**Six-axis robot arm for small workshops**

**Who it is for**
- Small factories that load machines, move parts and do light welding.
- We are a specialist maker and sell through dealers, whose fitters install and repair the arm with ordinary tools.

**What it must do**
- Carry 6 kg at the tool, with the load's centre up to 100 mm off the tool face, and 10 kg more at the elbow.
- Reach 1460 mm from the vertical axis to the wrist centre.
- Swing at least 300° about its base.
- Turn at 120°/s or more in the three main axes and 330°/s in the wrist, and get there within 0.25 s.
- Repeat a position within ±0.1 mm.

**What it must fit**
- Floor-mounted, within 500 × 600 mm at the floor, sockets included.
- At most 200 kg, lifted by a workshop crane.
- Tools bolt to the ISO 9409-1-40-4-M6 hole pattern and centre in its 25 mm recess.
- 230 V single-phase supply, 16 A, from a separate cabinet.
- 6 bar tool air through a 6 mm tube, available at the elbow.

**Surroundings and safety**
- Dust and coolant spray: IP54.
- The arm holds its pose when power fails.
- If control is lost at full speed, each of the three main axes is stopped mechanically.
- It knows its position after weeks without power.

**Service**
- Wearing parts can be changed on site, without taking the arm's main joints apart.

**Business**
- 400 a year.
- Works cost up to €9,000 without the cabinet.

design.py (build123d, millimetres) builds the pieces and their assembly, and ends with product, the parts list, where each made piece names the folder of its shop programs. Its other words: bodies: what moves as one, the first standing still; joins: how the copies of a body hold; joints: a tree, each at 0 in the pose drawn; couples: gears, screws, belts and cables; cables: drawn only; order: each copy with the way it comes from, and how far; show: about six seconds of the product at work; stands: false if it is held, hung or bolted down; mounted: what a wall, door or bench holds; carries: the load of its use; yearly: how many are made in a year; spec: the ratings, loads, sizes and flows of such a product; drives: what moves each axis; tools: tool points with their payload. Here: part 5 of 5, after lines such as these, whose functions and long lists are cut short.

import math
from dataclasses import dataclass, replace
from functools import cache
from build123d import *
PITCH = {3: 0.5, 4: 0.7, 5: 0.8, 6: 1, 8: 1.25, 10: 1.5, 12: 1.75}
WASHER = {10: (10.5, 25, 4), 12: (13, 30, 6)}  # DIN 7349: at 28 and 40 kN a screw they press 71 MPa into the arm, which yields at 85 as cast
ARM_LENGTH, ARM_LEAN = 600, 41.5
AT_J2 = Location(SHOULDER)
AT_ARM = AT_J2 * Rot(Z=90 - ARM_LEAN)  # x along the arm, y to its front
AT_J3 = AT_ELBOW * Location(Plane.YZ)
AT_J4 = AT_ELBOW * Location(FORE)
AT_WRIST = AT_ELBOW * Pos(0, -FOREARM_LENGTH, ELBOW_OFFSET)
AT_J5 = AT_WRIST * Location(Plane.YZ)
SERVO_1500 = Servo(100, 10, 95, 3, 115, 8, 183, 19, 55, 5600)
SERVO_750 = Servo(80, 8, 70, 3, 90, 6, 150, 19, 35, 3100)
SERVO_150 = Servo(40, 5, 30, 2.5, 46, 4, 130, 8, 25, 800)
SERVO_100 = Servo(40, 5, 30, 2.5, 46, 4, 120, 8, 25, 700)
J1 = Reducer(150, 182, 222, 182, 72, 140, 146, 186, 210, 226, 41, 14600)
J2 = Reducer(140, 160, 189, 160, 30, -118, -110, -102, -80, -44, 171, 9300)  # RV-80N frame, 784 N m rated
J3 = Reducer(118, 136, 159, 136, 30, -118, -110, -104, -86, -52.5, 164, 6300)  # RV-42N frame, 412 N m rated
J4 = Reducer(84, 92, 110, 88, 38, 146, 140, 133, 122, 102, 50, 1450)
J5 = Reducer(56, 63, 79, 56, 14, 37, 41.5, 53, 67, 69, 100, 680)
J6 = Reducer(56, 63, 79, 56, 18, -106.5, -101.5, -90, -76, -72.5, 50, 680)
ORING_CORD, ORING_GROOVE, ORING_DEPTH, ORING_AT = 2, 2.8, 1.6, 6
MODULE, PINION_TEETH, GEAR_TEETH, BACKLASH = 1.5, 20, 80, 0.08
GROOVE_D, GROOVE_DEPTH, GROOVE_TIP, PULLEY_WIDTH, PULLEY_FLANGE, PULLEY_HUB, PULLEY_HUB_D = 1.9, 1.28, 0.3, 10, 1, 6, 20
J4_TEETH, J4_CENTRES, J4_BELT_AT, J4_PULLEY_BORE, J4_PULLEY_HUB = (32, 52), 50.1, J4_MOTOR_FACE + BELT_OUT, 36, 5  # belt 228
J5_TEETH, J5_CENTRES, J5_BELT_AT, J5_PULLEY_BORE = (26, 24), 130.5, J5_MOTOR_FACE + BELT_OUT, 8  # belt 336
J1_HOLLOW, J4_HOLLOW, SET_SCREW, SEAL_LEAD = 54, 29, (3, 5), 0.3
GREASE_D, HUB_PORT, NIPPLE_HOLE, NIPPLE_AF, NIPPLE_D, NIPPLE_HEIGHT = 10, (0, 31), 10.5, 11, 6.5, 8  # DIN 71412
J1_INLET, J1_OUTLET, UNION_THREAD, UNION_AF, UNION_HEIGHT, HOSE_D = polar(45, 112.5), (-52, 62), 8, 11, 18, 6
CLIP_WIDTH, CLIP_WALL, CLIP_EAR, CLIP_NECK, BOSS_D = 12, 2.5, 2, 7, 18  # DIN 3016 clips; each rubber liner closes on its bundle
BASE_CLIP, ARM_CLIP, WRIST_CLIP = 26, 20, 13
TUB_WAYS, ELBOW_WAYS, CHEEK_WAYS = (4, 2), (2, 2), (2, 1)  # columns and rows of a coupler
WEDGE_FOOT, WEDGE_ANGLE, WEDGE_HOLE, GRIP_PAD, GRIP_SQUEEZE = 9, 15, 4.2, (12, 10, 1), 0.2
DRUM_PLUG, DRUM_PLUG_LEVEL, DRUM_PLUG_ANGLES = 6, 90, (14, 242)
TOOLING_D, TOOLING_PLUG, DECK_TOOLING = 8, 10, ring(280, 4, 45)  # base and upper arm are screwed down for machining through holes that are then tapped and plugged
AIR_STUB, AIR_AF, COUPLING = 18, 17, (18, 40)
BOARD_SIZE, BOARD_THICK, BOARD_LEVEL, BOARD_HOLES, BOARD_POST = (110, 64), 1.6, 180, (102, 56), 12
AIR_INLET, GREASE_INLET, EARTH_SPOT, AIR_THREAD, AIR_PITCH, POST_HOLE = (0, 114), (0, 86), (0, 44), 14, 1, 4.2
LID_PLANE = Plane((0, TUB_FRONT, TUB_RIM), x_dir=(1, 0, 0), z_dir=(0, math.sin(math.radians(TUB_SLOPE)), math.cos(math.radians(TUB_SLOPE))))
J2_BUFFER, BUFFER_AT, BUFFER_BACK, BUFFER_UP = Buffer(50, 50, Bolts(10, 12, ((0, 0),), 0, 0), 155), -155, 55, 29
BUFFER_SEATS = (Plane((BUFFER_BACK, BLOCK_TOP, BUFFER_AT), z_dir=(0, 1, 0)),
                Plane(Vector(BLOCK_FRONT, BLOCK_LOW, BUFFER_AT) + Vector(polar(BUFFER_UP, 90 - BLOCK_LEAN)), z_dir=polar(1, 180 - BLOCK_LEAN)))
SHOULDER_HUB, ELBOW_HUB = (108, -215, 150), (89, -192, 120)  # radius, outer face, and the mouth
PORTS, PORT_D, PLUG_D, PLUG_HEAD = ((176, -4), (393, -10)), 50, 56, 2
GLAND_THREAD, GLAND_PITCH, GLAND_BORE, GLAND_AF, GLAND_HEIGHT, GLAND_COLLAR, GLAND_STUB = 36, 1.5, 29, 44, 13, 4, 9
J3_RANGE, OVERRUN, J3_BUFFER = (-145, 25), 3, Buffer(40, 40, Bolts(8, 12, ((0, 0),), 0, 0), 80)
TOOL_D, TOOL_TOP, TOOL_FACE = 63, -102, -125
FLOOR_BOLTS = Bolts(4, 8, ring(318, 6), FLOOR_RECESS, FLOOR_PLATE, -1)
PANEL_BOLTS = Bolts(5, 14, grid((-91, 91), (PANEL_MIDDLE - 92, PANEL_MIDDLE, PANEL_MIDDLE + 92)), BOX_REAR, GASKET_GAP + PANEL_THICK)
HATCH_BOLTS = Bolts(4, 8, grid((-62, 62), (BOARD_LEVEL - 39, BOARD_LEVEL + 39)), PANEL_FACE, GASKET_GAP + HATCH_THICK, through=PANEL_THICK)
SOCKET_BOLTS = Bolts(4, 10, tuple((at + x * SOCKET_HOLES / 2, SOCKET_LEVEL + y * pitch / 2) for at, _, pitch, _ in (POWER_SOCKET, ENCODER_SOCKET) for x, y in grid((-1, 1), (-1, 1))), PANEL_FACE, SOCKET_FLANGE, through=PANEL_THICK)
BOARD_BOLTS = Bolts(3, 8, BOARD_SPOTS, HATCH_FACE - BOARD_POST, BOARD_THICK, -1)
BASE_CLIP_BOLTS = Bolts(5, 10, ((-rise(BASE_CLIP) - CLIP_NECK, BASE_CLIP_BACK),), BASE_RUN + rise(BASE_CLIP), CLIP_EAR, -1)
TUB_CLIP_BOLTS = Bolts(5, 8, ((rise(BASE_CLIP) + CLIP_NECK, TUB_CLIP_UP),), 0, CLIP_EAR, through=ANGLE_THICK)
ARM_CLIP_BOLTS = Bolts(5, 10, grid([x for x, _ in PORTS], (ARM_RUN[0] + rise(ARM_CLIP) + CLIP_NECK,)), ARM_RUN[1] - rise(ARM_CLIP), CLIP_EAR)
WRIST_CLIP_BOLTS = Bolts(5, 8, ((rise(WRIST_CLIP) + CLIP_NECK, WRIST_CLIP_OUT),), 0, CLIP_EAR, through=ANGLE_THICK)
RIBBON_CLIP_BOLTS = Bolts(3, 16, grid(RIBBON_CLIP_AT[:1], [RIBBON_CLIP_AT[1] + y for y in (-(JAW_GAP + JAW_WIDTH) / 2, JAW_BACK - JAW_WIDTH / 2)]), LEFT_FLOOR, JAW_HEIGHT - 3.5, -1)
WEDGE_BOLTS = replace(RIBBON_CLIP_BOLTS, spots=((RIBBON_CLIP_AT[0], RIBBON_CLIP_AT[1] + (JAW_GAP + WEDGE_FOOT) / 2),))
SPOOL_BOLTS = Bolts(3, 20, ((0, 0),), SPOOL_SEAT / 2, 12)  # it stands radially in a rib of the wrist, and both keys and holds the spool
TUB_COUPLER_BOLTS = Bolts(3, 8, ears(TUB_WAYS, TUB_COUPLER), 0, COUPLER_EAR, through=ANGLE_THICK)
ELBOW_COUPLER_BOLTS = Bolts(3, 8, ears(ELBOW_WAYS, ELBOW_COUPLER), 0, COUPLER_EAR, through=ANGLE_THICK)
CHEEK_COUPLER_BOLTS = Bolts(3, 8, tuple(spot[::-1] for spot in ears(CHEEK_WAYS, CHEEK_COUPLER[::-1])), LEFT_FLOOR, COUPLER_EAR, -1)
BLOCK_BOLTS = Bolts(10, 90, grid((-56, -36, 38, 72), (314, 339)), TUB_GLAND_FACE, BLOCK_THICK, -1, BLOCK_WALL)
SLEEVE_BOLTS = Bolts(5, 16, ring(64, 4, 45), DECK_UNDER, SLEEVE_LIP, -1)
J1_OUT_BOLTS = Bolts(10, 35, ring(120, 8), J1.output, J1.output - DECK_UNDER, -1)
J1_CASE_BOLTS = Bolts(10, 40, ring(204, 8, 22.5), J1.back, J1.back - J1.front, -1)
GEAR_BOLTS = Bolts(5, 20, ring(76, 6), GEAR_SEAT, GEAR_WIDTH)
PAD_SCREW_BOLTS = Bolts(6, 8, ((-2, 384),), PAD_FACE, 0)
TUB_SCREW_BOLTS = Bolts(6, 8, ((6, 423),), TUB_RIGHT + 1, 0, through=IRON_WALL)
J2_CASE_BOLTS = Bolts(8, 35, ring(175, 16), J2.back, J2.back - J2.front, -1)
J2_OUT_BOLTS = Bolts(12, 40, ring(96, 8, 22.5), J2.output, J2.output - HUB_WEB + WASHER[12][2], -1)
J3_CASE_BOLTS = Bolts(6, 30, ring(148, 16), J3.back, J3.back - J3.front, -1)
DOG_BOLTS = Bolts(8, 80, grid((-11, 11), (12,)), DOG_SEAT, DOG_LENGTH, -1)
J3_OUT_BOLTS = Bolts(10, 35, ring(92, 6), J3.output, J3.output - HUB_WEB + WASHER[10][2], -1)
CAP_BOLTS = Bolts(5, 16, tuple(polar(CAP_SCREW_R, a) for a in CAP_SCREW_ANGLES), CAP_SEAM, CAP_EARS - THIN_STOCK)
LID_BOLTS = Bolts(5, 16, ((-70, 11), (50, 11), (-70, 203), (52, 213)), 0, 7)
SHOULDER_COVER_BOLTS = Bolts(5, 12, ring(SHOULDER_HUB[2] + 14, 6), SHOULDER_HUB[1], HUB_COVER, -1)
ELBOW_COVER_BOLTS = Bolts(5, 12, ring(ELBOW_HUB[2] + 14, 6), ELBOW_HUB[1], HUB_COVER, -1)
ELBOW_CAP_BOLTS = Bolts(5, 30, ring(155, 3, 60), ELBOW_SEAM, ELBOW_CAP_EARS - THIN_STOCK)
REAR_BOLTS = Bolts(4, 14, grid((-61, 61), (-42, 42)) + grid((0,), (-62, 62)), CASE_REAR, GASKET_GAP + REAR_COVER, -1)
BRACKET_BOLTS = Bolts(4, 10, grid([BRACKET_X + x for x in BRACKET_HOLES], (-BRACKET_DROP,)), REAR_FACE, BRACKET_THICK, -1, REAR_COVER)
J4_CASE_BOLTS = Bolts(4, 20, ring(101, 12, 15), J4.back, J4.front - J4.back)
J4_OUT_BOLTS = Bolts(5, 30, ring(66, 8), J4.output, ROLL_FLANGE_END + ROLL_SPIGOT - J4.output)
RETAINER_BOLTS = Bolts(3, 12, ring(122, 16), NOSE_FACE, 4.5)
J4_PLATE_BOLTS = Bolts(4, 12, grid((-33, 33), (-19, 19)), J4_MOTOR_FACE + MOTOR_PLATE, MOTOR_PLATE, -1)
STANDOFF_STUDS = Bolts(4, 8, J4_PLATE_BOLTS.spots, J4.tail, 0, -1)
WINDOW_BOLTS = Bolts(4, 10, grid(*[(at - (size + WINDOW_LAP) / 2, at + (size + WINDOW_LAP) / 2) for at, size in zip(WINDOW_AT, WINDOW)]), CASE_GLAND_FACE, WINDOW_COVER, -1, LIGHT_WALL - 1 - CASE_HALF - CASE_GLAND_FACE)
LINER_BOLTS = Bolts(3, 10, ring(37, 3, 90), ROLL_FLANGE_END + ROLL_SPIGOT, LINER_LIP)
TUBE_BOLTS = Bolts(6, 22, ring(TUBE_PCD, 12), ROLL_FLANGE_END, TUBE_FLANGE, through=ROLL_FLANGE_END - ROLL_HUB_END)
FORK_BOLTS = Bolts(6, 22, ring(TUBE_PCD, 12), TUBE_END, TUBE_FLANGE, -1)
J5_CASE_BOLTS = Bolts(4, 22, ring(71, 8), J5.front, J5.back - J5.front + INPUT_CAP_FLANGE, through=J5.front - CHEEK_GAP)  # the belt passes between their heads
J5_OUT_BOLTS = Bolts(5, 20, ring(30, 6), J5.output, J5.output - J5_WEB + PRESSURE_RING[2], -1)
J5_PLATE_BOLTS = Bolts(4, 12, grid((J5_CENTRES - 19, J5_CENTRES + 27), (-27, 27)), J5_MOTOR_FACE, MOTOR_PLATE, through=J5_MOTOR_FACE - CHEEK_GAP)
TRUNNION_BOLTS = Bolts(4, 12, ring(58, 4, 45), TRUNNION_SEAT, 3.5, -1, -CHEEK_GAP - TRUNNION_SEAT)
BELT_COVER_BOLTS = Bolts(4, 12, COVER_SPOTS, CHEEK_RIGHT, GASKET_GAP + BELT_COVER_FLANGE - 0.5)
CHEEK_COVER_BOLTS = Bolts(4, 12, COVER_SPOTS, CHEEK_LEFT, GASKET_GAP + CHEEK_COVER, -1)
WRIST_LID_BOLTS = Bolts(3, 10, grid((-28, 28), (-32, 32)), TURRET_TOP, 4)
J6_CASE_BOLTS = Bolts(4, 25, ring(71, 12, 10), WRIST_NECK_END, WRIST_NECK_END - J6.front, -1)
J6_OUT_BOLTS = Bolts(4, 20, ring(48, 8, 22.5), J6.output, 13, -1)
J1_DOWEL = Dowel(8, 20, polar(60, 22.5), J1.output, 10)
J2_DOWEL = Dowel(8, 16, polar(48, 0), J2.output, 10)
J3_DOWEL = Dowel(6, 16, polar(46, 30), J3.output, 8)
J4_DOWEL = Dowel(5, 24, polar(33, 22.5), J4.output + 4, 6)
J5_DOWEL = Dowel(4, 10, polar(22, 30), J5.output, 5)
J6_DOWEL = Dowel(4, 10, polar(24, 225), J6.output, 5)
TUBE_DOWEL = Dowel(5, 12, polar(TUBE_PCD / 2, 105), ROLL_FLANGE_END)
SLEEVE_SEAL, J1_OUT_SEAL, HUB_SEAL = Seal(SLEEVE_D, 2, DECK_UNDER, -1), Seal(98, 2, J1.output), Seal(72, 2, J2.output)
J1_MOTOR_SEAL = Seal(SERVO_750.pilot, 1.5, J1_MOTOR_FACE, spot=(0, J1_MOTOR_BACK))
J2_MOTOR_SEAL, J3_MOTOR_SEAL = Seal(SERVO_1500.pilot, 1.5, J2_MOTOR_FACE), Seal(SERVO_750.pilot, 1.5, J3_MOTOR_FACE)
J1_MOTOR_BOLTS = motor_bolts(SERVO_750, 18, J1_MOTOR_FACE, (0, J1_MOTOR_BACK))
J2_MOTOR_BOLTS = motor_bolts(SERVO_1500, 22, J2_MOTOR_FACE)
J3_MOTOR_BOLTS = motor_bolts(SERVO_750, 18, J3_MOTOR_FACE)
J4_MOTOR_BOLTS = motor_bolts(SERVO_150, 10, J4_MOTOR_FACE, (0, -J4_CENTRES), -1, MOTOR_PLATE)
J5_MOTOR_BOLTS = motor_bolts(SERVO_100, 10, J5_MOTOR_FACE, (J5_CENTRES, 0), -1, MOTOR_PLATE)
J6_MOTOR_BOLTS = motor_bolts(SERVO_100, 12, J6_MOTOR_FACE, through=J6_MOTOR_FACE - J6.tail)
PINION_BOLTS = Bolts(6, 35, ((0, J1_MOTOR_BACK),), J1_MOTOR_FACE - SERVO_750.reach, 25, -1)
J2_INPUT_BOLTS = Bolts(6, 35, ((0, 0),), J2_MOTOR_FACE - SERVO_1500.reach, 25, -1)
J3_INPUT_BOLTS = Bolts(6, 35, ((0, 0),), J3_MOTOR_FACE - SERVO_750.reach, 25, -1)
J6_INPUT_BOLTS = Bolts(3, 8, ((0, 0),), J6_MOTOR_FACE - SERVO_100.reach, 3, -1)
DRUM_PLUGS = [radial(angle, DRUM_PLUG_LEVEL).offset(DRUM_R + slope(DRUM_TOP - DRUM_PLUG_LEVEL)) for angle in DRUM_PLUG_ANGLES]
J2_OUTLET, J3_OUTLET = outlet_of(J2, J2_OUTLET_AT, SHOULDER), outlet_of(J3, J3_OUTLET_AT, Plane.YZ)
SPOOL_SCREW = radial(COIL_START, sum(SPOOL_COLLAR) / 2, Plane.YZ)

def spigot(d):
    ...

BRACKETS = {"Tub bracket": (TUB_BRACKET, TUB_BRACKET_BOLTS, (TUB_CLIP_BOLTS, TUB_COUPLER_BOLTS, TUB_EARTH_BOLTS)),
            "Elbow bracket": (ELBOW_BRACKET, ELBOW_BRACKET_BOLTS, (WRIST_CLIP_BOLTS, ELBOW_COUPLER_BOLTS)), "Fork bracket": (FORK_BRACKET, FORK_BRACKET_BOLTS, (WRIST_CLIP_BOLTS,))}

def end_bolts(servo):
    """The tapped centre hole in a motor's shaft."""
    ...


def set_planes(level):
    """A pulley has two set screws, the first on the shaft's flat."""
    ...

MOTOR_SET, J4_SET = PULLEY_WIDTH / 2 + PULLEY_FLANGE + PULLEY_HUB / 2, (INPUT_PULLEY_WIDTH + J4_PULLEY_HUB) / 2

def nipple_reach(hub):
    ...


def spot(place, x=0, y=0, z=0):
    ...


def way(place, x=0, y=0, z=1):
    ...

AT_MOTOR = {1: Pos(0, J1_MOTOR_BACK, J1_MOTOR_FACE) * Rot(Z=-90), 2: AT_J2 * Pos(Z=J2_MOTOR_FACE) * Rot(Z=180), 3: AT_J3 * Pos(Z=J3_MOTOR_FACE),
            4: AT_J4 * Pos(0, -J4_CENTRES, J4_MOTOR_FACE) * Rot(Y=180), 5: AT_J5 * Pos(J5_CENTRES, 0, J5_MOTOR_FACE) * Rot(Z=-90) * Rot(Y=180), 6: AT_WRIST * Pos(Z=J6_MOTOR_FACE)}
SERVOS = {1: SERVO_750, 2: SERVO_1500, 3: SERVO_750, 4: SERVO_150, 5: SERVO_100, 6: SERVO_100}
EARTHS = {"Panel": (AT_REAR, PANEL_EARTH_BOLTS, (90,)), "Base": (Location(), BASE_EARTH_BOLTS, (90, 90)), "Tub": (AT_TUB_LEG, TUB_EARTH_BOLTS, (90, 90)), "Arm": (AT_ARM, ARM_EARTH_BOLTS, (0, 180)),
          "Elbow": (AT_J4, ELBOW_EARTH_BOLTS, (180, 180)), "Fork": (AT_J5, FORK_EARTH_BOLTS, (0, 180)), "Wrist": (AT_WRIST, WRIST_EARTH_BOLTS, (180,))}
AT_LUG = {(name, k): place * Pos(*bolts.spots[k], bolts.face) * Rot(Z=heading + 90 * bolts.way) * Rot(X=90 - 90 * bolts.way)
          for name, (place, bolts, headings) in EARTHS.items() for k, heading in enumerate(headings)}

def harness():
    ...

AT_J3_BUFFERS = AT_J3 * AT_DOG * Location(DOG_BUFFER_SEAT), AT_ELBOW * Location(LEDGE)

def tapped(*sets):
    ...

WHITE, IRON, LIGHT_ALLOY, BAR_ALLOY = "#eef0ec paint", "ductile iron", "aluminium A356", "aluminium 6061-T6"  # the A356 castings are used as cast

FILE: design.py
MADE = {
    "Base": ("cast iron", WHITE), "Turntable": (IRON, WHITE), "Tub lid": (LIGHT_ALLOY, WHITE), "Shoulder cap": (LIGHT_ALLOY, WHITE), "Upper arm": (LIGHT_ALLOY, WHITE),
    "Elbow housing": (LIGHT_ALLOY, WHITE), "Elbow cap": (LIGHT_ALLOY, WHITE), "Forearm tube": (LIGHT_ALLOY, WHITE), "Wrist fork": (LIGHT_ALLOY, WHITE), "Belt cover": (LIGHT_ALLOY, WHITE),
    "Wrist body": (LIGHT_ALLOY, WHITE), "Wrist lid": (BAR_ALLOY, WHITE), "Shoulder hub cover": (BAR_ALLOY, WHITE), "Elbow hub cover": (BAR_ALLOY, WHITE), "Roll flange": (BAR_ALLOY, "aluminium"),
    "J4 bearing retainer": (BAR_ALLOY, WHITE), "J4 hub": ("steel C45", "steel"), "J4 shim": ("steel C45", "steel"), "J5 pressure ring": ("steel C45", "blackened steel"),
    "Fork clip": ("PA12", "black plastic"), "Clip wedge": ("PA12", "black plastic"),
    "J6 motor flange": (BAR_ALLOY, WHITE), "Tool flange": ("steel C45", "blackened steel"), "Trunnion": ("steel C45", "blackened steel"), "J1 cable sleeve": ("steel C45", "blackened steel"),
    "J4 cable liner": ("acetal (POM)", "black plastic"), "Cable spool": ("acetal (POM)", "black plastic"), "Pinion": ("case-hardening steel 16MnCr5", "steel"), "Centre gear": ("case-hardening steel 16MnCr5", "steel"),
    "J1 stop pin": ("steel C45", "blackened steel"), "J2 stop block": ("mild steel S235", "blackened steel"), "J3 stop dog": ("steel C45", "blackened steel"), "J5 bearing cap": (BAR_ALLOY, "aluminium"),
    **dict.fromkeys(BRACKETS, ("mild steel S235", "zinc steel")), "Elbow side cover": ("aluminium 5052-H32", WHITE),
    "J4 motor plate": ("mild steel S235", "zinc steel"), "J5 motor plate": ("mild steel S235", "zinc steel"), "Floor plate": ("mild steel S235", "zinc steel"), "Connector panel": ("mild steel S235", WHITE),
    "Cell hatch": ("mild steel S235", WHITE), "Hatch gasket": ("rubber NBR", "black rubber"),
    "Elbow rear cover": ("aluminium 5052-H32", WHITE), "Cheek cover": ("aluminium 5052-H32", WHITE), "Hose bracket": ("mild steel S235", "black paint"),
    "Panel gasket": ("rubber NBR", "black rubber"), "Elbow gasket": ("rubber NBR", "black rubber"), "Cheek gasket": ("rubber NBR", "black rubber"), "Backup board": ("FR4", "green plastic")}

SCREWS = {
    "Floor plate screw": FLOOR_BOLTS, "Panel screw": PANEL_BOLTS, "Socket screw": SOCKET_BOLTS, "Board screw": BOARD_BOLTS, "Hatch screw": HATCH_BOLTS, "Sleeve screw": SLEEVE_BOLTS,
    **{f"{name} earth screw": bolts for name, (_, bolts, _) in EARTHS.items()}, "Stop block screw": BLOCK_BOLTS, "Stop dog screw": DOG_BOLTS, "Side cover screw": WINDOW_BOLTS,
    **{f"{name} screw": bolts for name, (_, bolts, _) in BRACKETS.items()}, "Tub coupler screw": TUB_COUPLER_BOLTS, "Elbow coupler screw": ELBOW_COUPLER_BOLTS, "Cheek coupler screw": CHEEK_COUPLER_BOLTS,
    "Base clip screw": BASE_CLIP_BOLTS, "Arm clip screw": ARM_CLIP_BOLTS, "Fork clip screw": RIBBON_CLIP_BOLTS, "Wedge screw": WEDGE_BOLTS, "Tub clip screw": TUB_CLIP_BOLTS, "Forearm clip screw": WRIST_CLIP_BOLTS,
    "J1 carrier screw": J1_OUT_BOLTS, "J1 case screw": J1_CASE_BOLTS, "Centre gear screw": GEAR_BOLTS, "Pinion screw": PINION_BOLTS, "J1 motor screw": J1_MOTOR_BOLTS, "Tub lid screw": LID_BOLTS,
    "J2 case screw": J2_CASE_BOLTS, "J2 input screw": J2_INPUT_BOLTS, "J2 motor screw": J2_MOTOR_BOLTS, "Shoulder cap screw": CAP_BOLTS, "J2 carrier screw": J2_OUT_BOLTS, "J3 carrier screw": J3_OUT_BOLTS,
    "Shoulder hub screw": SHOULDER_COVER_BOLTS, "Elbow hub screw": ELBOW_COVER_BOLTS, "J3 case screw": J3_CASE_BOLTS, "J3 input screw": J3_INPUT_BOLTS, "J3 motor screw": J3_MOTOR_BOLTS,
    "Elbow cap screw": ELBOW_CAP_BOLTS, "J4 case screw": J4_CASE_BOLTS, "J4 plate screw": J4_PLATE_BOLTS, "J4 motor screw": J4_MOTOR_BOLTS, "Rear cover screw": REAR_BOLTS, "Bracket screw": BRACKET_BOLTS,
    "Retainer screw": RETAINER_BOLTS, "Spool screw": SPOOL_BOLTS, "Pad screw": PAD_SCREW_BOLTS, "Tub screw": TUB_SCREW_BOLTS,
    "J4 output screw": J4_OUT_BOLTS, "Liner screw": LINER_BOLTS, "Tube screw": TUBE_BOLTS, "Fork screw": FORK_BOLTS, "J5 case screw": J5_CASE_BOLTS, "J5 plate screw": J5_PLATE_BOLTS,
    "J5 motor screw": J5_MOTOR_BOLTS, "Belt cover screw": BELT_COVER_BOLTS, "Cheek cover screw": CHEEK_COVER_BOLTS, "Trunnion screw": TRUNNION_BOLTS, "J5 output screw": J5_OUT_BOLTS,
    "Wrist lid screw": WRIST_LID_BOLTS, "J6 motor screw": J6_MOTOR_BOLTS, "J6 case screw": J6_CASE_BOLTS, "J6 input screw": J6_INPUT_BOLTS, "J6 output screw": J6_OUT_BOLTS}
WASHERS = {"J2 carrier washer": J2_OUT_BOLTS, "J3 carrier washer": J3_OUT_BOLTS}
SEALS = {"Sleeve O-ring": SLEEVE_SEAL, "J1 carrier O-ring": J1_OUT_SEAL, "Hub O-ring": HUB_SEAL, "J1 motor O-ring": J1_MOTOR_SEAL, "J2 motor O-ring": J2_MOTOR_SEAL, "J3 motor O-ring": J3_MOTOR_SEAL}
CLIPS = {"Base clip": BASE_CLIP, "Tub clip": BASE_CLIP, "Arm clip": ARM_CLIP, "Forearm clip": WRIST_CLIP}
COUPLERS = {"Tub coupler": TUB_WAYS, "Elbow coupler": ELBOW_WAYS, "Cheek coupler": CHEEK_WAYS}
DIAMOND_PINS = {"J1 dowel": J1_DOWEL, "J2 dowel": J2_DOWEL, "J3 dowel": J3_DOWEL, "J4 dowel": J4_DOWEL, "J5 dowel": J5_DOWEL, "J6 dowel": J6_DOWEL}
PULLEYS = {"J4 motor pulley": (J4_TEETH[0], SERVO_150.shaft, MOTOR_SET, PULLEY_HUB_D / 2, 24), "J4 input pulley": (J4_TEETH[1], J4_PULLEY_BORE, J4_SET, 26, 38),
           "J5 motor pulley": (J5_TEETH[0], SERVO_100.shaft, MOTOR_SET, PULLEY_HUB_D / 2, 18), "J5 input pulley": (J5_TEETH[1], J5_PULLEY_BORE, 0, 9.5, 9)}  # teeth, bore, level and reach of the set screws' threads, grams
PAINTED_SCREWS = ("Tube screw", "Fork screw", "Belt cover screw", "J6 case screw", "Pad screw", "Tub screw")
SET_SCREWS = ("J4 input set screw", "J4 motor set screw", "J5 input set screw", "J5 motor set screw")
PAIRS = (*SET_SCREWS, "Grease union", "Sleeve bush", "J2 stop buffer", "J3 stop buffer", "Hub O-ring", "Arm clip", "Forearm clip", "Forearm clip screw", "Swivel gland", "Swivel ring", "Port plug", "Tube dowel",
         "Cheek gasket", "Clip pad", "Drum plug", "J4 shim", "J5 input bearing inner ring", "J5 input bearing outer ring")
COUNTS = {**{name: len(bolts.spots) for name, bolts in {**SCREWS, **WASHERS}.items()}, **dict.fromkeys(PAIRS, 2), "Earth lug": len(AT_LUG), **dict.fromkeys(("Board post", "Spacer", "Deck plug", "Arm plug"), 4)}
PEAKS = {1: 1225, 2: 1960, 3: 1029, 4: 98, 5: 70, 6: 34}  # N m that each reducer bears in starting and stopping
LIMITS = {**PEAKS, 2: 1500, 3: 612}  # N m to which the controller holds each drive
MOTOR_RATINGS = {SERVO_1500: "1500 W 4.78 N m", SERVO_750: "750 W 2.39 N m", SERVO_150: "150 W 0.48 N m", SERVO_100: "100 W 0.32 N m"}
REDUCERS = {1: (J1, "hollow cycloidal reducer", "carrier", "reducer input", J1_OUT_BOLTS), 2: (J2, "cycloidal reducer", "carrier", "reducer input", J2_OUT_BOLTS),
            3: (J3, "cycloidal reducer", "carrier", "reducer input", J3_OUT_BOLTS), 4: (J4, "hollow strain wave reducer size 25", "output", "wave generator", J4_OUT_BOLTS),
            5: (J5, "high-torque strain wave reducer size 17", "output", "wave generator", J5_OUT_BOLTS), 6: (J6, "strain wave reducer size 17", "output", "wave generator", J6_OUT_BOLTS)}
ABOVE, BELOW, LEFT, RIGHT, AHEAD, BEHIND = [0, 0, 1], [0, 0, -1], [-1, 0, 0], [1, 0, 0], [0, -1, 0], [0, 1, 0]


def copies(*names):
    """All copies of the pieces named; a name with its number stands for that copy alone."""
    return [copy for name in names for copy in ([name] if name[0] == "@" or name.rpartition("-")[2].isdigit() else [f"{name}-{k + 1}" for k in range(COUNTS.get(name, 1))])]


def put(side, travel, *names):
    return {"put": copies(*names), "from": side, "travel": travel}


def first(*names):
    return {"put": copies(*names)}


def motor(axis):
    return f"J{axis} motor", f"J{axis} rotor"


def plugs(*axes):
    return [f"J{axis} {kind} plug" for axis in axes for kind in ("power", "encoder")]


def earthed(name):
    """A link's earth lugs and their screws."""
    places = range(len(EARTHS[name][2]))
    return [f"Earth lug-{list(AT_LUG).index((name, k)) + 1}" for k in places], [f"{name} earth screw-{k + 1}" for k in places]


def reducer(axis):
    return f"J{axis} reducer case", f"J{axis} reducer {REDUCERS[axis][2]}", f"J{axis} {REDUCERS[axis][3]}"


def drive_pieces(axis):
    servo, (unit, kind, _, _, bolts) = SERVOS[axis], REDUCERS[axis]
    servo_name = f"AC servo motor 230 V {MOTOR_RATINGS[servo]}, flange {servo.flange}, with oil seal, 24 V brake, thermal protector and 17-bit absolute encoder"
    unit_name, (case, output, driven) = f"{kind} {unit.ratio}:1, {unit.flange_d} mm, {PEAKS[axis]} N m peak, with output bearing and lip seal", reducer(axis)
    share = 0.03 if axis in (2, 3) else 0.06
    part = lambda name, finish, grams, *sets: {"bought": name, "finish": finish, "material": "steel", "grams": round(grams), **({"threads": tapped(*sets)} if sets else {})}
    return {**{name: {"bought": f"coded {name[3:]} for a motor of flange {servo.flange}", "finish": "black plastic", "material": "PA6", "grams": round(servo.flange ** 2 / 1300, 1)} for name in plugs(axis)},
            motor(axis)[0]: part(servo_name, "black paint", 0.8 * servo.grams), motor(axis)[1]: part(servo_name, "steel", 0.2 * servo.grams, end_bolts(servo)),
            case: part(unit_name, WHITE if axis == 6 else "steel", 0.5 * unit.grams, *[STANDOFF_STUDS][:axis == 4]), output: part(unit_name, "steel", (0.5 - share) * unit.grams, bolts),
            driven: part(unit_name, "steel", share * unit.grams, *[GEAR_BOLTS][:axis == 1])}


def earth_steps(name, side, travel):
    return [put(side, travel, *names) for names in earthed(name)]


def plug_in(axis, *path):
    """The plugs of a loom are mated with the motor in its place."""
    return {"put": copies(*plugs(axis)), "path": list(path)}


def drive_steps(axis, side, heading):
    """A wrist motor on its plate, with the belt hung between its pulley's flanges."""
    return [first(f"J{axis} motor plate"), put([-v for v in side], 50, *motor(axis)), put([-v for v in side], 150, f"J{axis} motor screw"), *pulley_steps(axis, "motor", AT_MOTOR[axis], side),
            {"put": [f"J{axis} belt-1"], "path": [heading, [30 * v for v in side]]}]


def pulley_steps(axis, kind, place, side):
    return [put(side, 40, f"J{axis} {kind} pulley"), put(way(place, 1, 0, 0), 20, f"J{axis} {kind} set screw-1"), put(way(place, 0, 1, 0), 20, f"J{axis} {kind} set screw-2")]


def round_the_tube(name, bolts, side):
    """Screws that are brought in from outside, between the forearm tube's flanges."""
    return [{"put": [f"{name}-{k + 1}"], "path": [[40 * v for v in side], way(AT_J4, x, y, 0)]} for k, (x, y) in enumerate(bolts.spots)]


def hinge(name, on, moves, place, axis, travel=None):
    return {"name": name, "type": "hinge", "on": on, "moves": moves, "at": list(place.position), "axis": axis, **({"range": travel} if travel else {})}


def stud(d, length, pitch=None):
    return {"male": True, "d": d, "pitch": pitch or PITCH[d], "from": [0, 0, 0], "to": [0, 0, -length]}


def geared(axis, follows, ratio):
    return {"follows": follows, "drive": f"J{axis}", "ratio": ratio, "between": copies(reducer(axis)[2], reducer(axis)[1]), "unit": True}


GLAND = {"bought": "conduit gland M36 x 1.5 for 34.5 mm conduit", "finish": "black plastic", "material": "PA6", "grams": 30, "threads": [stud(GLAND_THREAD, GLAND_STUB, GLAND_PITCH)]}
AIR_FITTING = {"bought": "push-in bulkhead union M14 x 1 for 6 mm tube", "finish": "black plastic", "material": "brass", "grams": 24, "threads": [stud(AIR_THREAD, AIR_STUB, AIR_PITCH)]}
CONDUIT = {"bought": "highly flexible PA12 conduit 34.5 x 29 mm", "finish": "black plastic", "material": "PA12", "grams": 75}
SWIVEL = "swivel " + GLAND["bought"]
INPUT_BEARING, WRIST_BEARING = ({"bought": f"sealed ball bearing {name}", "finish": "steel", "material": "steel", "grams": grams} for name, grams in (("6800-2RS, 10 x 19 x 5", 2.8), ("61807-2RS, 35 x 47 x 7", 15)))
ROLL_BEARING = {"bought": "sealed crossed-roller bearing RA10008UU, 100 x 116 x 8", "finish": "steel", "material": "steel"}
GRIPPING_GLAND = {**GLAND, "bought": GLAND["bought"] + ", with strain-relief insert"}
TOOL_POINT = list(spot(AT_WRIST, z=TOOL_FACE))

product = {
    "name": "Six-axis industrial robot arm, 6 kg, 1460 mm",
    "yearly": 400,
    "pieces": {
        **{name: {"folder": name.lower().replace(" ", "_"), "material": material, "finish": finish} for name, (material, finish) in MADE.items()},
        **{name: {"bought": f"ISO4762 M{bolts.d}x{bolts.length}", **({"finish": WHITE} if name in PAINTED_SCREWS else {})} for name, bolts in SCREWS.items()},
        **{name: {"bought": "ISO4026 M{}x{}".format(*SET_SCREW)} for name in SET_SCREWS},
        **{name: {"bought": f"ISO4026 M{GREASE_D}x{GREASE_D}"} for name in ("J2 vent plug", "J3 vent plug")},
        **{name: {"bought": f"ISO4026 M{TOOLING_D}x{TOOLING_PLUG}"} for name in ("Deck plug", "Arm plug")},
        "Drum plug": {"bought": f"ISO4026 M{DRUM_PLUG}x{DRUM_PLUG}"},
        **{name: {"bought": "heavy washer DIN 7349, {} x {} x {}".format(*WASHER[bolts.d]), "finish": "blackened steel", "material": "steel", "grams": grams} for (name, bolts), grams in zip(WASHERS.items(), (27, 13))},
        **{name: {"bought": f"ORING {seal.bore}x{seal.cord}", "material": "rubber NBR"} for name, seal in SEALS.items()},
        **{name: {"bought": f"rubber-lined cable clip DIN 3016, {d} x {CLIP_WIDTH}", "finish": "black rubber", "material": "steel", "grams": round(0.4 * d + 3)} for name, d in CLIPS.items()},
        "Tube dowel": {"bought": f"ISO2338 {TUBE_DOWEL.d}x{TUBE_DOWEL.length}"},
        **{name: {"bought": f"hardened diamond locating pin with shoulder, shank {d.d} p6, head {2 * spigot(d.head):g}, {d.length} long", "finish": "steel", "material": "steel", "grams": round(d.d ** 2 * d.length / 165, 1)} for name, d in DIAMOND_PINS.items()},
        **{name: {"bought": f"toothed pulley HTD {teeth}-3M-09{', two flanges' * ('motor' in name)}, bore {bore}, hard anodised", "finish": "aluminium", "material": "aluminium", "grams": grams,
                  "threads": [{"male": False, "d": SET_SCREW[0], "pitch": PITCH[SET_SCREW[0]], "from": list(plane.origin + plane.z_dir * rim), "to": list(plane.origin + plane.z_dir * bore / 2)} for plane in set_planes(level)]}
           for name, (teeth, bore, level, rim, grams) in PULLEYS.items()},
        **{name: {"bought": f"feed-through coupler for {columns * rows} coded and latched plug pairs", "finish": "black plastic", "material": "PA6", "grams": 6 * columns * rows} for name, (columns, rows) in COUPLERS.items()},
        **{name: {"bought": f"extension grease nipple DIN 71412 M{GREASE_D}, {nipple_reach(hub):g} long", "finish": "zinc steel", "material": "steel", "grams": round(nipple_reach(hub) / 2), "threads": [stud(GREASE_D, GREASE_D)]}
           for name, hub in (("J2 grease nipple", SHOULDER_HUB), ("J3 grease nipple", ELBOW_HUB))},
        **{name: piece for axis in SERVOS for name, piece in drive_pieces(axis).items()},
        **{f"J{axis} O-ring": {"bought": f"ORING {REDUCERS[axis][0].tail_d - 2 * ORING_DEPTH:g}x{ORING_CORD}", "material": "rubber NBR"} for axis in (1, 2, 3)},
        "J1 shaft seal": {"bought": "radial shaft seal DIN 3760 50 x 65 x 8", "finish": "black rubber", "material": "rubber NBR", "grams": 18},
        "J4 belt": {"bought": "toothed belt HTD 228-3M-9", "finish": "black rubber", "material": "rubber CR", "grams": 5},
        "J5 belt": {"bought": "toothed belt HTD 336-3M-9", "finish": "black rubber", "material": "rubber CR", "grams": 8},
        "J4 bearing inner ring": {**ROLL_BEARING, "grams": 50}, "J4 bearing outer ring": {**ROLL_BEARING, "grams": 110},
        "J5 bearing inner ring": WRIST_BEARING, "J5 bearing outer ring": WRIST_BEARING, "J5 input bearing inner ring": INPUT_BEARING, "J5 input bearing outer ring": INPUT_BEARING,
        "J1 stop buffer": {"bought": "polyurethane sleeve 18 x 13.6 x 30, 90 Shore A", "finish": "black rubber", "material": "TPE", "grams": 4},
        **{name: {"bought": f"polyurethane buffer {b.d} x {b.height}, 90 Shore A, stud M{b.stud.d} x {b.stud.length}", "finish": "black rubber", "material": "TPE", "grams": b.grams, "threads": [stud(b.stud.d, b.stud.length)]}
           for name, b in (("J2 stop buffer", J2_BUFFER), ("J3 stop buffer", J3_BUFFER))},
        "Clip pad": {"bought": "self-adhesive rubber pad {} x {} x {}".format(*GRIP_PAD), "finish": "black rubber", "material": "rubber NBR", "grams": 0.15},
        "Spacer": {"bought": "hexagon standoff M4 x 30, male and female", "finish": "zinc steel", "material": "steel", "grams": 13,
                   "threads": [stud(STANDOFF_STUDS.d, -STANDOFF_STUDS.length), *tapped(replace(J4_PLATE_BOLTS, spots=((0, 0),), face=J4_PLATE_BOLTS.face - J4.tail))]},
        "Sleeve bush": {"bought": "flanged plastic bush 40 x 44 x 30", "finish": "black plastic", "material": "PA6", "grams": 11},
        "Grease union": {"bought": "straight union M8 for 6 mm grease hose", "finish": "zinc steel", "material": "steel", "grams": 11, "threads": [stud(UNION_THREAD, UNION_THREAD)]},
        "J1 grease nipple": {**AIR_FITTING, "bought": "bulkhead union M14 x 1 with grease nipple DIN 71412", "finish": "brass"},
        "J1 grease outlet": {**AIR_FITTING, "bought": "bulkhead union M14 x 1 with screw cap", "finish": "brass"},
        "Port plug": {"bought": "snap-in blanking plug for a 50 mm hole", "finish": "black plastic", "material": "PA6", "grams": 12},
        "Power socket": {"bought": "Han 16B bulkhead housing with side lever, male insert of 40 poles 16 A 500 V and earth", "finish": "grey paint", "material": "aluminium", "grams": 290},
        "Encoder socket": {"bought": "Han 10B bulkhead housing with side lever, female insert of 42 poles 10 A, screened", "finish": "grey paint", "material": "aluminium", "grams": 220},
        "Board post": {"bought": f"STANDOFF M{BOARD_BOLTS.d}x{BOARD_POST}"},
        "Earth lug": {"bought": "serrated ring terminal M5, 2.5 mm2", "finish": "tin", "material": "copper", "grams": 1.5},
        "Air inlet": AIR_FITTING, "Air outlet": {**AIR_FITTING, "bought": "bulkhead quick coupling M14 x 1 for 6 mm tube", "grams": 55}, "Tub gland": GRIPPING_GLAND, "Elbow gland": GRIPPING_GLAND,
        "Swivel gland": {**GLAND, "bought": SWIVEL, "grams": 24}, "Swivel ring": {"bought": SWIVEL, "finish": "black plastic", "material": "PA6", "grams": 6},
        "Shoulder conduit": CONDUIT, "Elbow conduit": CONDUIT},
    "bodies": {
        "base": copies("Base"),
        "turntable": copies("Turntable", "J1 reducer case", "J1 O-ring", "J1 case screw", "J1 shaft seal", "Grease union-2", "J1 grease outlet", "J1 motor O-ring", "J1 motor", *plugs(1, 2), "J1 motor screw", "Tub lid",
                            "Tub lid screw", "J2 reducer case", "J2 O-ring", "J2 case screw", "J2 vent plug", "J2 motor O-ring", "J2 motor", "J2 motor screw", "Shoulder cap", "Shoulder cap screw", "Tub gland",
                            "Shoulder conduit", "Swivel ring-1", "Tub bracket", "Tub bracket screw", "Tub clip", "Tub clip screw", "Tub coupler", "Tub coupler screw", *sum(earthed("Tub"), []),
                            "J2 stop block", "Stop block screw", "J2 stop buffer", "Pad screw", "Tub screw"),
        "upper arm": copies("Upper arm", "Arm plug", "J2 reducer carrier", "J2 carrier screw", "J2 dowel", "J3 reducer carrier", "J3 carrier screw", "J3 dowel", "J2 grease nipple", "J3 grease nipple", "Shoulder hub cover",
                            "Shoulder hub screw", "Elbow hub cover", "Elbow hub screw", "Swivel gland", "Port plug", *WASHERS, "Hub O-ring", *sum(earthed("Arm"), []), "Arm clip", "Arm clip screw"),
        "elbow": copies("Elbow housing", "J3 reducer case", "J3 O-ring", "J3 case screw", "J3 stop dog", "Stop dog screw", "J3 stop buffer", "J3 vent plug", "J3 motor O-ring", "J3 motor", *plugs(3, 4), "J3 motor screw", "Elbow cap",
                        "Elbow cap screw", "Elbow gland", "Elbow conduit", "Swivel ring-2", "J4 reducer case", "J4 case screw", "Spacer", "J4 motor plate", "J4 plate screw", "J4 motor", "J4 motor screw", "J4 belt",
                        "Elbow bracket", "Elbow bracket screw", "Forearm clip-1", "Forearm clip screw-1", "Elbow coupler", "Elbow coupler screw", *sum(earthed("Elbow"), []), "Elbow side cover", "Side cover screw",
                        "Elbow gasket", "Elbow rear cover", "Rear cover screw", "Hose bracket", "Bracket screw", "Air outlet", "J4 bearing outer ring", "J4 bearing retainer", "Retainer screw"),
        "forearm": copies("Forearm tube", "J4 reducer output", "J4 dowel", "Roll flange", "J4 output screw", "J4 cable liner", "Liner screw", "Tube screw", "Tube dowel", "Wrist fork", "Fork screw", "J5 reducer case",
                          "J5 bearing cap", "J5 input bearing outer ring-2", "J5 case screw", "J5 motor plate", "J5 plate screw", "J5 motor", *plugs(5), "J5 motor screw", "J5 belt", "Cheek gasket", "Belt cover",
                          "Belt cover screw", "Cheek cover", "Cheek cover screw", "Trunnion", "Trunnion screw", "J5 bearing inner ring", "Fork bracket", "Fork bracket screw", "Forearm clip-2", "Forearm clip screw-2",
                          "Fork clip", "Fork clip screw", "Clip wedge", "Wedge screw", "Clip pad", "Cheek coupler", "Cheek coupler screw", *sum(earthed("Fork"), []), "J4 shim", "J4 hub", "J4 bearing inner ring"),
        "wrist": copies("Wrist body", "J5 bearing outer ring", "J5 input bearing outer ring-1", "Cable spool", "J5 reducer output", "J5 dowel", "J5 output screw", "Wrist lid", "Wrist lid screw", "J6 motor flange",
                        "J6 motor", *plugs(6), "J6 motor screw", "J6 reducer case", "J6 case screw", *sum(earthed("Wrist"), []), "J5 pressure ring", "Spool screw"),
        "tool": copies("Tool flange", "J6 reducer output", "J6 dowel", "J6 output screw"),
        "J1 input": copies("J1 reducer input", "Centre gear", "Centre gear screw"), "J1 rotor": copies("J1 rotor", "Pinion", "Pinion screw"),
        "J2 rotor": copies("J2 rotor", "J2 reducer input", "J2 input screw"), "J3 rotor": copies("J3 rotor", "J3 reducer input", "J3 input screw"),
        "J4 input": copies("J4 wave generator", "J4 input pulley", "J4 input set screw"), "J4 rotor": copies("J4 rotor", "J4 motor pulley", "J4 motor set screw"),
        "J5 input": copies("J5 wave generator", "J5 input pulley", "J5 input set screw", "J5 input bearing inner ring"), "J5 rotor": copies("J5 rotor", "J5 motor pulley", "J5 motor set screw"),
        "J6 rotor": copies("J6 rotor", "J6 wave generator", "J6 input screw")},
    "joins": [
        *[[post, "Cell hatch-1", "press"] for post in copies("Board post")], *[[plug, "Upper arm-1", "snap"] for plug in copies("Port plug")],
        *[[*copies(name, holder), "press"] for name, holder in zip(DIAMOND_PINS, ("Base", "Upper arm", "Upper arm", "J4 hub", "Wrist body", "Tool flange"))],
        ["Tube dowel-1", "Roll flange-1", "press"], ["Tube dowel-2", "Wrist fork-1", "press"], ["J1 shaft seal-1", "Turntable-1", "press"],
        ["J1 stop pin-1", "Base-1", "glue"], ["J1 stop buffer-1", "J1 stop pin-1", "press"], ["Clip pad-1", "Fork clip-1", "glue"], ["Clip pad-2", "Clip wedge-1", "glue"],
        *[[bush, "J1 cable sleeve-1", "press"] for bush in copies("Sleeve bush")], *[[race, "J5 wave generator-1", "press"] for race in copies("J5 input bearing inner ring")],
        ["J5 bearing outer ring-1", "Wrist body-1", "press"], ["J4 bearing inner ring-1", "J4 hub-1", "press"],
        *[[plug, f"J{axis} motor-1", "press"] for axis in SERVOS for plug in copies(*plugs(axis))],
        ["Shoulder conduit-1", "Tub gland-1", "snap"], ["Shoulder conduit-1", "Swivel ring-1", "snap"], ["Elbow conduit-1", "Elbow gland-1", "snap"], ["Elbow conduit-1", "Swivel ring-2", "snap"]],
    "joints": [
        hinge("J1", "base", "turntable", Pos(Z=J1.front), ABOVE, [-170, 170]),
        hinge("J2", "turntable", "upper arm", AT_J2 * Pos(Z=J2.front), RIGHT, [ARM_LEAN - 85, ARM_LEAN + 155]),
        hinge("J3", "upper arm", "elbow", AT_J3 * Pos(Z=J3.front), RIGHT, list(J3_RANGE)),
        hinge("J4", "elbow", "forearm", AT_J4 * Pos(Z=J4.front), AHEAD, [-210, 210]),
        hinge("J5", "forearm", "wrist", AT_WRIST, RIGHT, [-220, 40]),
        hinge("J6", "wrist", "tool", AT_WRIST * Pos(Z=J6.front), BELOW),
        hinge("J1 input", "turntable", "J1 input", Pos(Z=J1.back), ABOVE), hinge("J1 rotor", "turntable", "J1 rotor", AT_MOTOR[1], ABOVE),
        hinge("J2 rotor", "turntable", "J2 rotor", AT_MOTOR[2], RIGHT), hinge("J3 rotor", "elbow", "J3 rotor", AT_MOTOR[3], RIGHT),
        hinge("J4 input", "elbow", "J4 input", AT_J4 * Pos(Z=J4.back), AHEAD), hinge("J4 rotor", "elbow", "J4 rotor", AT_MOTOR[4], AHEAD),
        hinge("J5 input", "forearm", "J5 input", AT_J5 * Pos(Z=J5.back), RIGHT), hinge("J5 rotor", "forearm", "J5 rotor", AT_MOTOR[5], RIGHT),
        hinge("J6 rotor", "wrist", "J6 rotor", AT_MOTOR[6], BELOW)],
    "couples": [
        geared(1, "J1 input", -J1.ratio), geared(2, "J2 rotor", J2.ratio), geared(3, "J3 rotor", -J3.ratio), geared(4, "J4 input", -J4.ratio), geared(5, "J5 input", -J5.ratio), geared(6, "J6 rotor", -J6.ratio),
        {"follows": "J1 rotor", "drive": "J1 input", "ratio": -GEAR_TEETH / PINION_TEETH, "between": ["Pinion-1", "Centre gear-1"]},
        *[{"follows": f"J{axis} rotor", "drive": f"J{axis} input", "between": [f"J{axis} motor pulley-1", f"J{axis} input pulley-1"], "belt": f"J{axis} belt-1"} for axis in (4, 5)]],
    # Rated torque is the motor's times the ratio, at 80 % efficiency; peak is three times that, or the controller's limit if that is less.
    # Moves ramp up in 0.2 s or more. At worst J1, J2 and J3 start together with the arm level, and 6 kg have their centre 100 mm off the flange: that asks 64 N m of J5,
    # and tilts the forearm with 400 N m. The J4 reducer's bearing, which allows 258 N m, takes about 220 of these, and the second bearing (740 N m static) the rest.
    "drives": [{"joint": f"J{axis}", "by": copies(*motor(axis)), "rated": rated, "peak": min(3 * rated, LIMITS[axis]), "speed": speed, "brake": True}
               for axis, rated, speed in ((1, 313, 140), (2, 653, 160), (3, 313, 170), (4, 31, 440), (5, 23, 375), (6, 12.8, 550))],
    "tools": [{"on": "Tool flange-1", "at": TOOL_POINT, "payload_kg": 6}],

    # Supply, all from the cabinet, which holds the mains fuses, and whose stop button cuts the drives on two channels and drops the brakes:
    #   motor rail, 325 V DC link from 230 V mains, one servo drive an axis, through the power socket (16 A a pole), three phases and earth in each orange lead:
    #     J1 and J3 4.5 A (13 A peak, 0.75 mm2), J2 8.2 A (25 A peak, 1.5 mm2, two poles a phase), J4 1.4 A, J5 and J6 1.1 A (3.3 A peak, 0.3 mm2)
    #   brake rail, 24 V 2.6 A, one output a drive, through the power socket and a pair in each orange lead: J2 0.8 A, J1 and J3 0.45 A, J4 to J6 0.3 A
    #   encoder rail, 5 V 0.15 A an axis with its RS-485 pair, from each drive's encoder input through the encoder socket and the green leads
    #   back-up rail, 3.6 V 0.3 mA from the two cells on the back-up board, each through its own diode, spliced into the six green leads at the encoder socket
    #   earth, 2.5 mm2, from the power socket to panel and base, and from link to link as far as the wrist
    #   tool air, 6 bar, from the panel to the elbow's rear cover
    # The harness is four looms, which part at the couplers in tub, elbow and cheek. Each is gripped on both sides of its joints: from mid-travel J1, J2 and J3
    # twist it about 360, 195 and 145 degrees a metre each way; J4 works the helix in the forearm, J5 the clock spring in the cheek. Its ties are left out
    "cables": harness(),
    # Each loom is drawn in by its small plugs before its clips close. The arm's loom is clipped first; its free ends then pass hub covers, conduits and glands, and are plugged last.
    # Lids, caps, hub covers, side cover and wrist flanges go on with liquid gasket
    "order": [
        first("Base"), put(ABOVE, 140, "Deck plug", "J1 dowel", "J1 carrier O-ring"), put(ABOVE, 100, "J1 stop pin"), put(ABOVE, 40, "J1 stop buffer"),
        *[put(list(plane.z_dir), 20, plug) for plane, plug in zip(DRUM_PLUGS, copies("Drum plug"))],
        {"group": "J1 gearing", "steps": [first(*reducer(1)), put(ABOVE, 40, "J1 O-ring"), put(ABOVE, 30, "Centre gear"), put(ABOVE, 30, "Centre gear screw")]},
        {"group": "J2 stop", "steps": [first("J2 stop block"), *[put(way(Location(Plane.YZ) * Location(plane)), 30, buffer) for plane, buffer in zip(BUFFER_SEATS, copies("J2 stop buffer"))]]},
        {"group": "turntable", "steps": [first("Turntable"), put(ABOVE, 330, "J1 shaft seal"), put(BELOW, 80, "@J1 gearing"), put(BELOW, 90, "J1 case screw"),
                                         put(LEFT, 30, "Tub gland", "J1 grease outlet"), put(LEFT, 90, "@J2 stop"), put(LEFT, 110, "Stop block screw"), put(ABOVE, 330, "Grease union-2"),
                                         put(RIGHT, 20, "Pad screw", "Tub screw")]},
        put(ABOVE, 150, "@turntable"), put(BELOW, 170, "J1 carrier screw", "Grease union-1"), put(BELOW, 140, "Sleeve O-ring"), put(BELOW, 310, "J1 cable sleeve"), put(BELOW, 140, "Sleeve screw"),
        put(BELOW, 160, "Sleeve bush-1"), put(ABOVE, 330, "Sleeve bush-2"),
        {"group": "J1 drive", "steps": [first(*motor(1)), put(BELOW, 50, "Pinion"), put(BELOW, 45, "Pinion screw")]},
        put(ABOVE, 320, "J1 motor O-ring"), put(ABOVE, 380, "@J1 drive"), put(ABOVE, 320, "J1 motor screw"),
        {"group": "J2 gearing", "steps": [first(*reducer(2)), put(RIGHT, 60, "J2 O-ring")]},
        put(LEFT, 200, "@J2 gearing"), put(LEFT, 60, "J2 case screw"), put(RIGHT, 230, "J2 motor O-ring"), put(RIGHT, 280, *motor(2)),
        put(RIGHT, 230, "J2 motor screw"), put(list(J2_OUTLET.z_dir), 20, "J2 vent plug"), put(LEFT, 60, "J2 input screw"),
        {"group": "upper arm", "steps": [first("Upper arm"), put(RIGHT, 20, "J2 dowel", "J3 dowel"), put(LEFT, 20, "Arm plug"), put(RIGHT, 20, "Hub O-ring")]},
        put(LEFT, 120, "@upper arm"), put(LEFT, 100, "J2 carrier washer"), put(LEFT, 130, "J2 carrier screw"),
        {"group": "J3 gearing", "steps": [first(*reducer(3)), put(RIGHT, 50, "J3 O-ring")]},
        {"group": "elbow", "steps": [first("Elbow housing"), put(LEFT, 100, "@J3 gearing"), put(LEFT, 50, "J3 case screw"), put(ABOVE, 30, "J3 stop buffer-2"), put(RIGHT, 130, "J3 motor O-ring"),
                                     put(RIGHT, 180, *motor(3)), put(RIGHT, 180, "J3 motor screw"), put(list(J3_OUTLET.z_dir), 20, "J3 vent plug"), put(LEFT, 60, "J3 input screw")]},
        put(RIGHT, 60, "@elbow"), put(LEFT, 80, "J3 carrier washer"), put(LEFT, 110, "J3 carrier screw"),
        {"group": "J3 stop", "steps": [first("J3 stop dog"), put(way(AT_J3_BUFFERS[0]), 30, "J3 stop buffer-1")]},
        put(LEFT, 100, "@J3 stop"), put(LEFT, 110, "Stop dog screw"),
        {"group": "J4 gearing", "steps": [first(*reducer(4)), *pulley_steps(4, "input", AT_J4, BEHIND), put(BEHIND, 40, "Spacer")]},
        put(AHEAD, 90, "@J4 gearing"), put(AHEAD, 50, "J4 case screw"),
        {"group": "elbow bracket", "steps": [first("Elbow bracket"), put(LEFT, 30, "Elbow coupler"), put(LEFT, 30, "Elbow coupler screw")]},
        {"group": "J4 drive", "steps": [*drive_steps(4, AHEAD, [0, 0, -J4_CENTRES]), put(BEHIND, 120, "@elbow bracket"), put(BEHIND, 120, "Elbow bracket screw")]},
        {"put": ["@J4 drive"], "path": [[0, 16, 0], [0, 0, 23], [0, 220, 0]]}, put(BEHIND, 230, "J4 plate screw"),  # the belt is guided on and its tension read through the side window
        {"group": "J4 bearing", "steps": [first("J4 hub"), put(BEHIND, 30, "J4 dowel"), put(AHEAD, 30, "J4 bearing inner ring", "J4 bearing outer ring")]},
        put(AHEAD, 30, "J4 shim-1"), put(AHEAD, 40, "@J4 bearing"), put(AHEAD, 30, "J4 bearing retainer"), put(AHEAD, 30, "Retainer screw"),
        put(AHEAD, 30, "J4 shim-2"), put(AHEAD, 30, "Roll flange"), put(AHEAD, 40, "J4 output screw"), put(AHEAD, 120, "J4 cable liner"), put(AHEAD, 20, "Liner screw"), put(AHEAD, 20, "Tube dowel-1"),
        put(AHEAD, 30, "Forearm tube"), *round_the_tube("Tube screw", TUBE_BOLTS, AHEAD),
        {"group": "J5 gearing", "steps": [first(*reducer(5)), put(LEFT, 20, "J5 input bearing inner ring-1", "J5 input bearing outer ring-1"),
                                          put(RIGHT, 30, "J5 input bearing inner ring-2", "J5 input bearing outer ring-2"), put(RIGHT, 30, "J5 bearing cap"), *pulley_steps(5, "input", AT_J5, RIGHT)]},
        {"group": "J5 drive", "steps": drive_steps(5, RIGHT, [0, J5_CENTRES, 0])},
        {"group": "J6 drive", "steps": [first("J6 motor flange"), put(ABOVE, 50, *motor(6)), put(ABOVE, 140, "J6 motor screw"), put(BELOW, 40, *reducer(6)), put(BELOW, 30, "J6 input screw")]},
        {"group": "wrist body", "steps": [first("Wrist body"), put(RIGHT, 20, "J5 dowel")]}, {"group": "tool flange", "steps": [first("Tool flange"), put(ABOVE, 20, "J6 dowel")]},
        {"group": "wedge", "steps": [first("Clip wedge"), put(BELOW, 10, "Clip pad-2")]},
        {"group": "wrist", "steps": [
            first("Wrist fork"), put(BEHIND, 20, "Tube dowel-2", "Fork bracket"), put(BEHIND, 50, "Fork bracket screw"), put(LEFT, 70, "Forearm clip-2"), put(LEFT, 70, "Forearm clip screw-2"),
            put(AHEAD, 130, "@wrist body"), put(RIGHT, 60, "@J5 gearing"), put(RIGHT, 40, "J5 case screw"), put(LEFT, 140, "J5 pressure ring"), put(LEFT, 140, "J5 output screw"),
            put(LEFT, 60, "Cable spool"), put(list(SPOOL_SCREW.z_dir), 50, "Spool screw"), put(LEFT, 60, "J5 bearing inner ring", "J5 bearing outer ring"), put(LEFT, 60, "Trunnion"), put(LEFT, 60, "Trunnion screw"),
            put(RIGHT, 160, "@J5 drive"), put(RIGHT, 40, "J5 plate screw"), put(BELOW, 150, "@J6 drive"), put(BELOW, 45, "J6 case screw"), put(BELOW, 30, "@tool flange"), put(BELOW, 40, "J6 output screw"),
            put(LEFT, 40, "Fork clip", "Cheek coupler"), put(LEFT, 40, "Fork clip screw", "Cheek coupler screw"), {"put": ["Clip pad-1"], "path": [[0, 0, 2], [-40, 0, 0]]},
            put(LEFT, 40, "@wedge"), put(LEFT, 40, "Wedge screw"), *earth_steps("Fork", LEFT, 40), *earth_steps("Wrist", ABOVE, 40),
            plug_in(5, [-50, 0, 0]), plug_in(6, [0, 0, 50])]},
        put(AHEAD, 60, "@wrist"), *round_the_tube("Fork screw", FORK_BOLTS, BEHIND),
        put(LEFT, 100, "Forearm clip-1"), put(LEFT, 100, "Forearm clip screw-1"),
        *earth_steps("Arm", LEFT, 100),
        *[{"put": [clip], "path": [way(AT_ARM, 0, y - ARM_CLIP_BOLTS.spots[0][1] + ARM_CLIP / 2 + 3, 2), [70, 0, 0]]} for clip, (_, y) in zip(copies("Arm clip"), PORTS)],
        put(RIGHT, 70, "Arm clip screw"), put(RIGHT, 20, "Port plug"),
        put(LEFT, 30, "Shoulder hub cover", "Elbow hub cover"), put(LEFT, 30, "Shoulder hub screw", "Elbow hub screw"),
        *[put(LEFT, 30, *pair) for pair in zip(copies("Swivel gland"), copies("Swivel ring"))], put(LEFT, 60, "Elbow gland"),
        put(LEFT, 120, "J2 grease nipple", "J3 grease nipple"), put(LEFT, 160, "Shoulder conduit", "Elbow conduit"),
        *earth_steps("Elbow", BEHIND, 190), plug_in(3, [-6.5, 0, 0], [0, 0, 60]), plug_in(4, [0, 80, 0]),
        {"group": "panel", "steps": [first("Connector panel"), put(BEHIND, 40, "Power socket", "Encoder socket", "Air inlet", "J1 grease nipple"), put(BEHIND, 40, "Socket screw"), *earth_steps("Panel", AHEAD, 40)]},
        {"group": "hatch", "steps": [first("Cell hatch"), put(BEHIND, 30, "Board post"), put(AHEAD, 40, "Backup board"), put(AHEAD, 30, "Board screw")]},
        {"group": "tub bracket", "steps": [first("Tub bracket"), put(AHEAD, 40, "Tub clip", "Tub coupler"), put(AHEAD, 40, "Tub clip screw", "Tub coupler screw"), *earth_steps("Tub", AHEAD, 30)]},
        put(ABOVE, 320, "@tub bracket"), put(ABOVE, 320, "Tub bracket screw"), plug_in(1, [0, 0, -10], [25, 0, 0], [0, 0, 200]), plug_in(2, [-10, 0, 0], [0, 0, -30], [100, 0, 0]),
        put(BELOW, 100, "Base clip"), put(BELOW, 100, "Base clip screw"), *earth_steps("Base", BELOW, 100),
        put(BEHIND, 20, "Panel gasket"), put(BEHIND, 50, "@panel"), put(BEHIND, 30, "Panel screw"), put(BEHIND, 20, "Hatch gasket"), put(BEHIND, 50, "@hatch"), put(BEHIND, 30, "Hatch screw"),
        put(BELOW, 20, "Floor plate"), put(BELOW, 20, "Floor plate screw"),
        put(way(Location(LID_PLANE)), 60, "Tub lid"), put(way(Location(LID_PLANE)), 50, "Tub lid screw"),
        put(RIGHT, 100, "Shoulder cap", "Elbow cap"), put(RIGHT, 110, "Shoulder cap screw", "Elbow cap screw"), put(LEFT, 20, "Elbow side cover"), put(LEFT, 20, "Side cover screw"),
        put(BEHIND, 20, "Elbow gasket"), put(BEHIND, 20, "Elbow rear cover"), put(BEHIND, 30, "Rear cover screw", "Air outlet"), put(BEHIND, 30, "Hose bracket"), put(BEHIND, 90, "Bracket screw"),
        put(RIGHT, 40, "Cheek gasket-1"), put(RIGHT, 40, "Belt cover"), put(RIGHT, 40, "Belt cover screw"), put(LEFT, 20, "Cheek gasket-2"), put(LEFT, 20, "Cheek cover"), put(LEFT, 25, "Cheek cover screw"),
        put(ABOVE, 20, "Wrist lid"), put(ABOVE, 25, "Wrist lid screw")],
    "show": [{"move": {"J1": -55, "J2": 70, "J3": -45, "J5": -25, "J6": 90}, "seconds": 1.5}, {"move": {"J2": 35, "J3": -50, "J4": 90, "J5": -45, "J6": 0}, "seconds": 1},
             {"move": {"J1": 120, "J2": 45, "J3": -75, "J4": -90, "J5": -130, "J6": -180}, "seconds": 1.5}, {"move": {"J2": 85, "J3": -65, "J4": 0, "J5": -20, "J6": -90}, "seconds": 1},
             {"move": {"J1": 0, "J2": 0, "J3": 0, "J5": 0, "J6": 0}, "seconds": 1.5}],
    "carries": [{"on": ["Tool flange-1"], "newtons": 60}, {"on": ["Elbow housing-1"], "newtons": 100}],
    "spec": {"grams": 160000, "volts": 230, "watts": 3350},
    "stands": False, "mounted": ["Base-1"]}
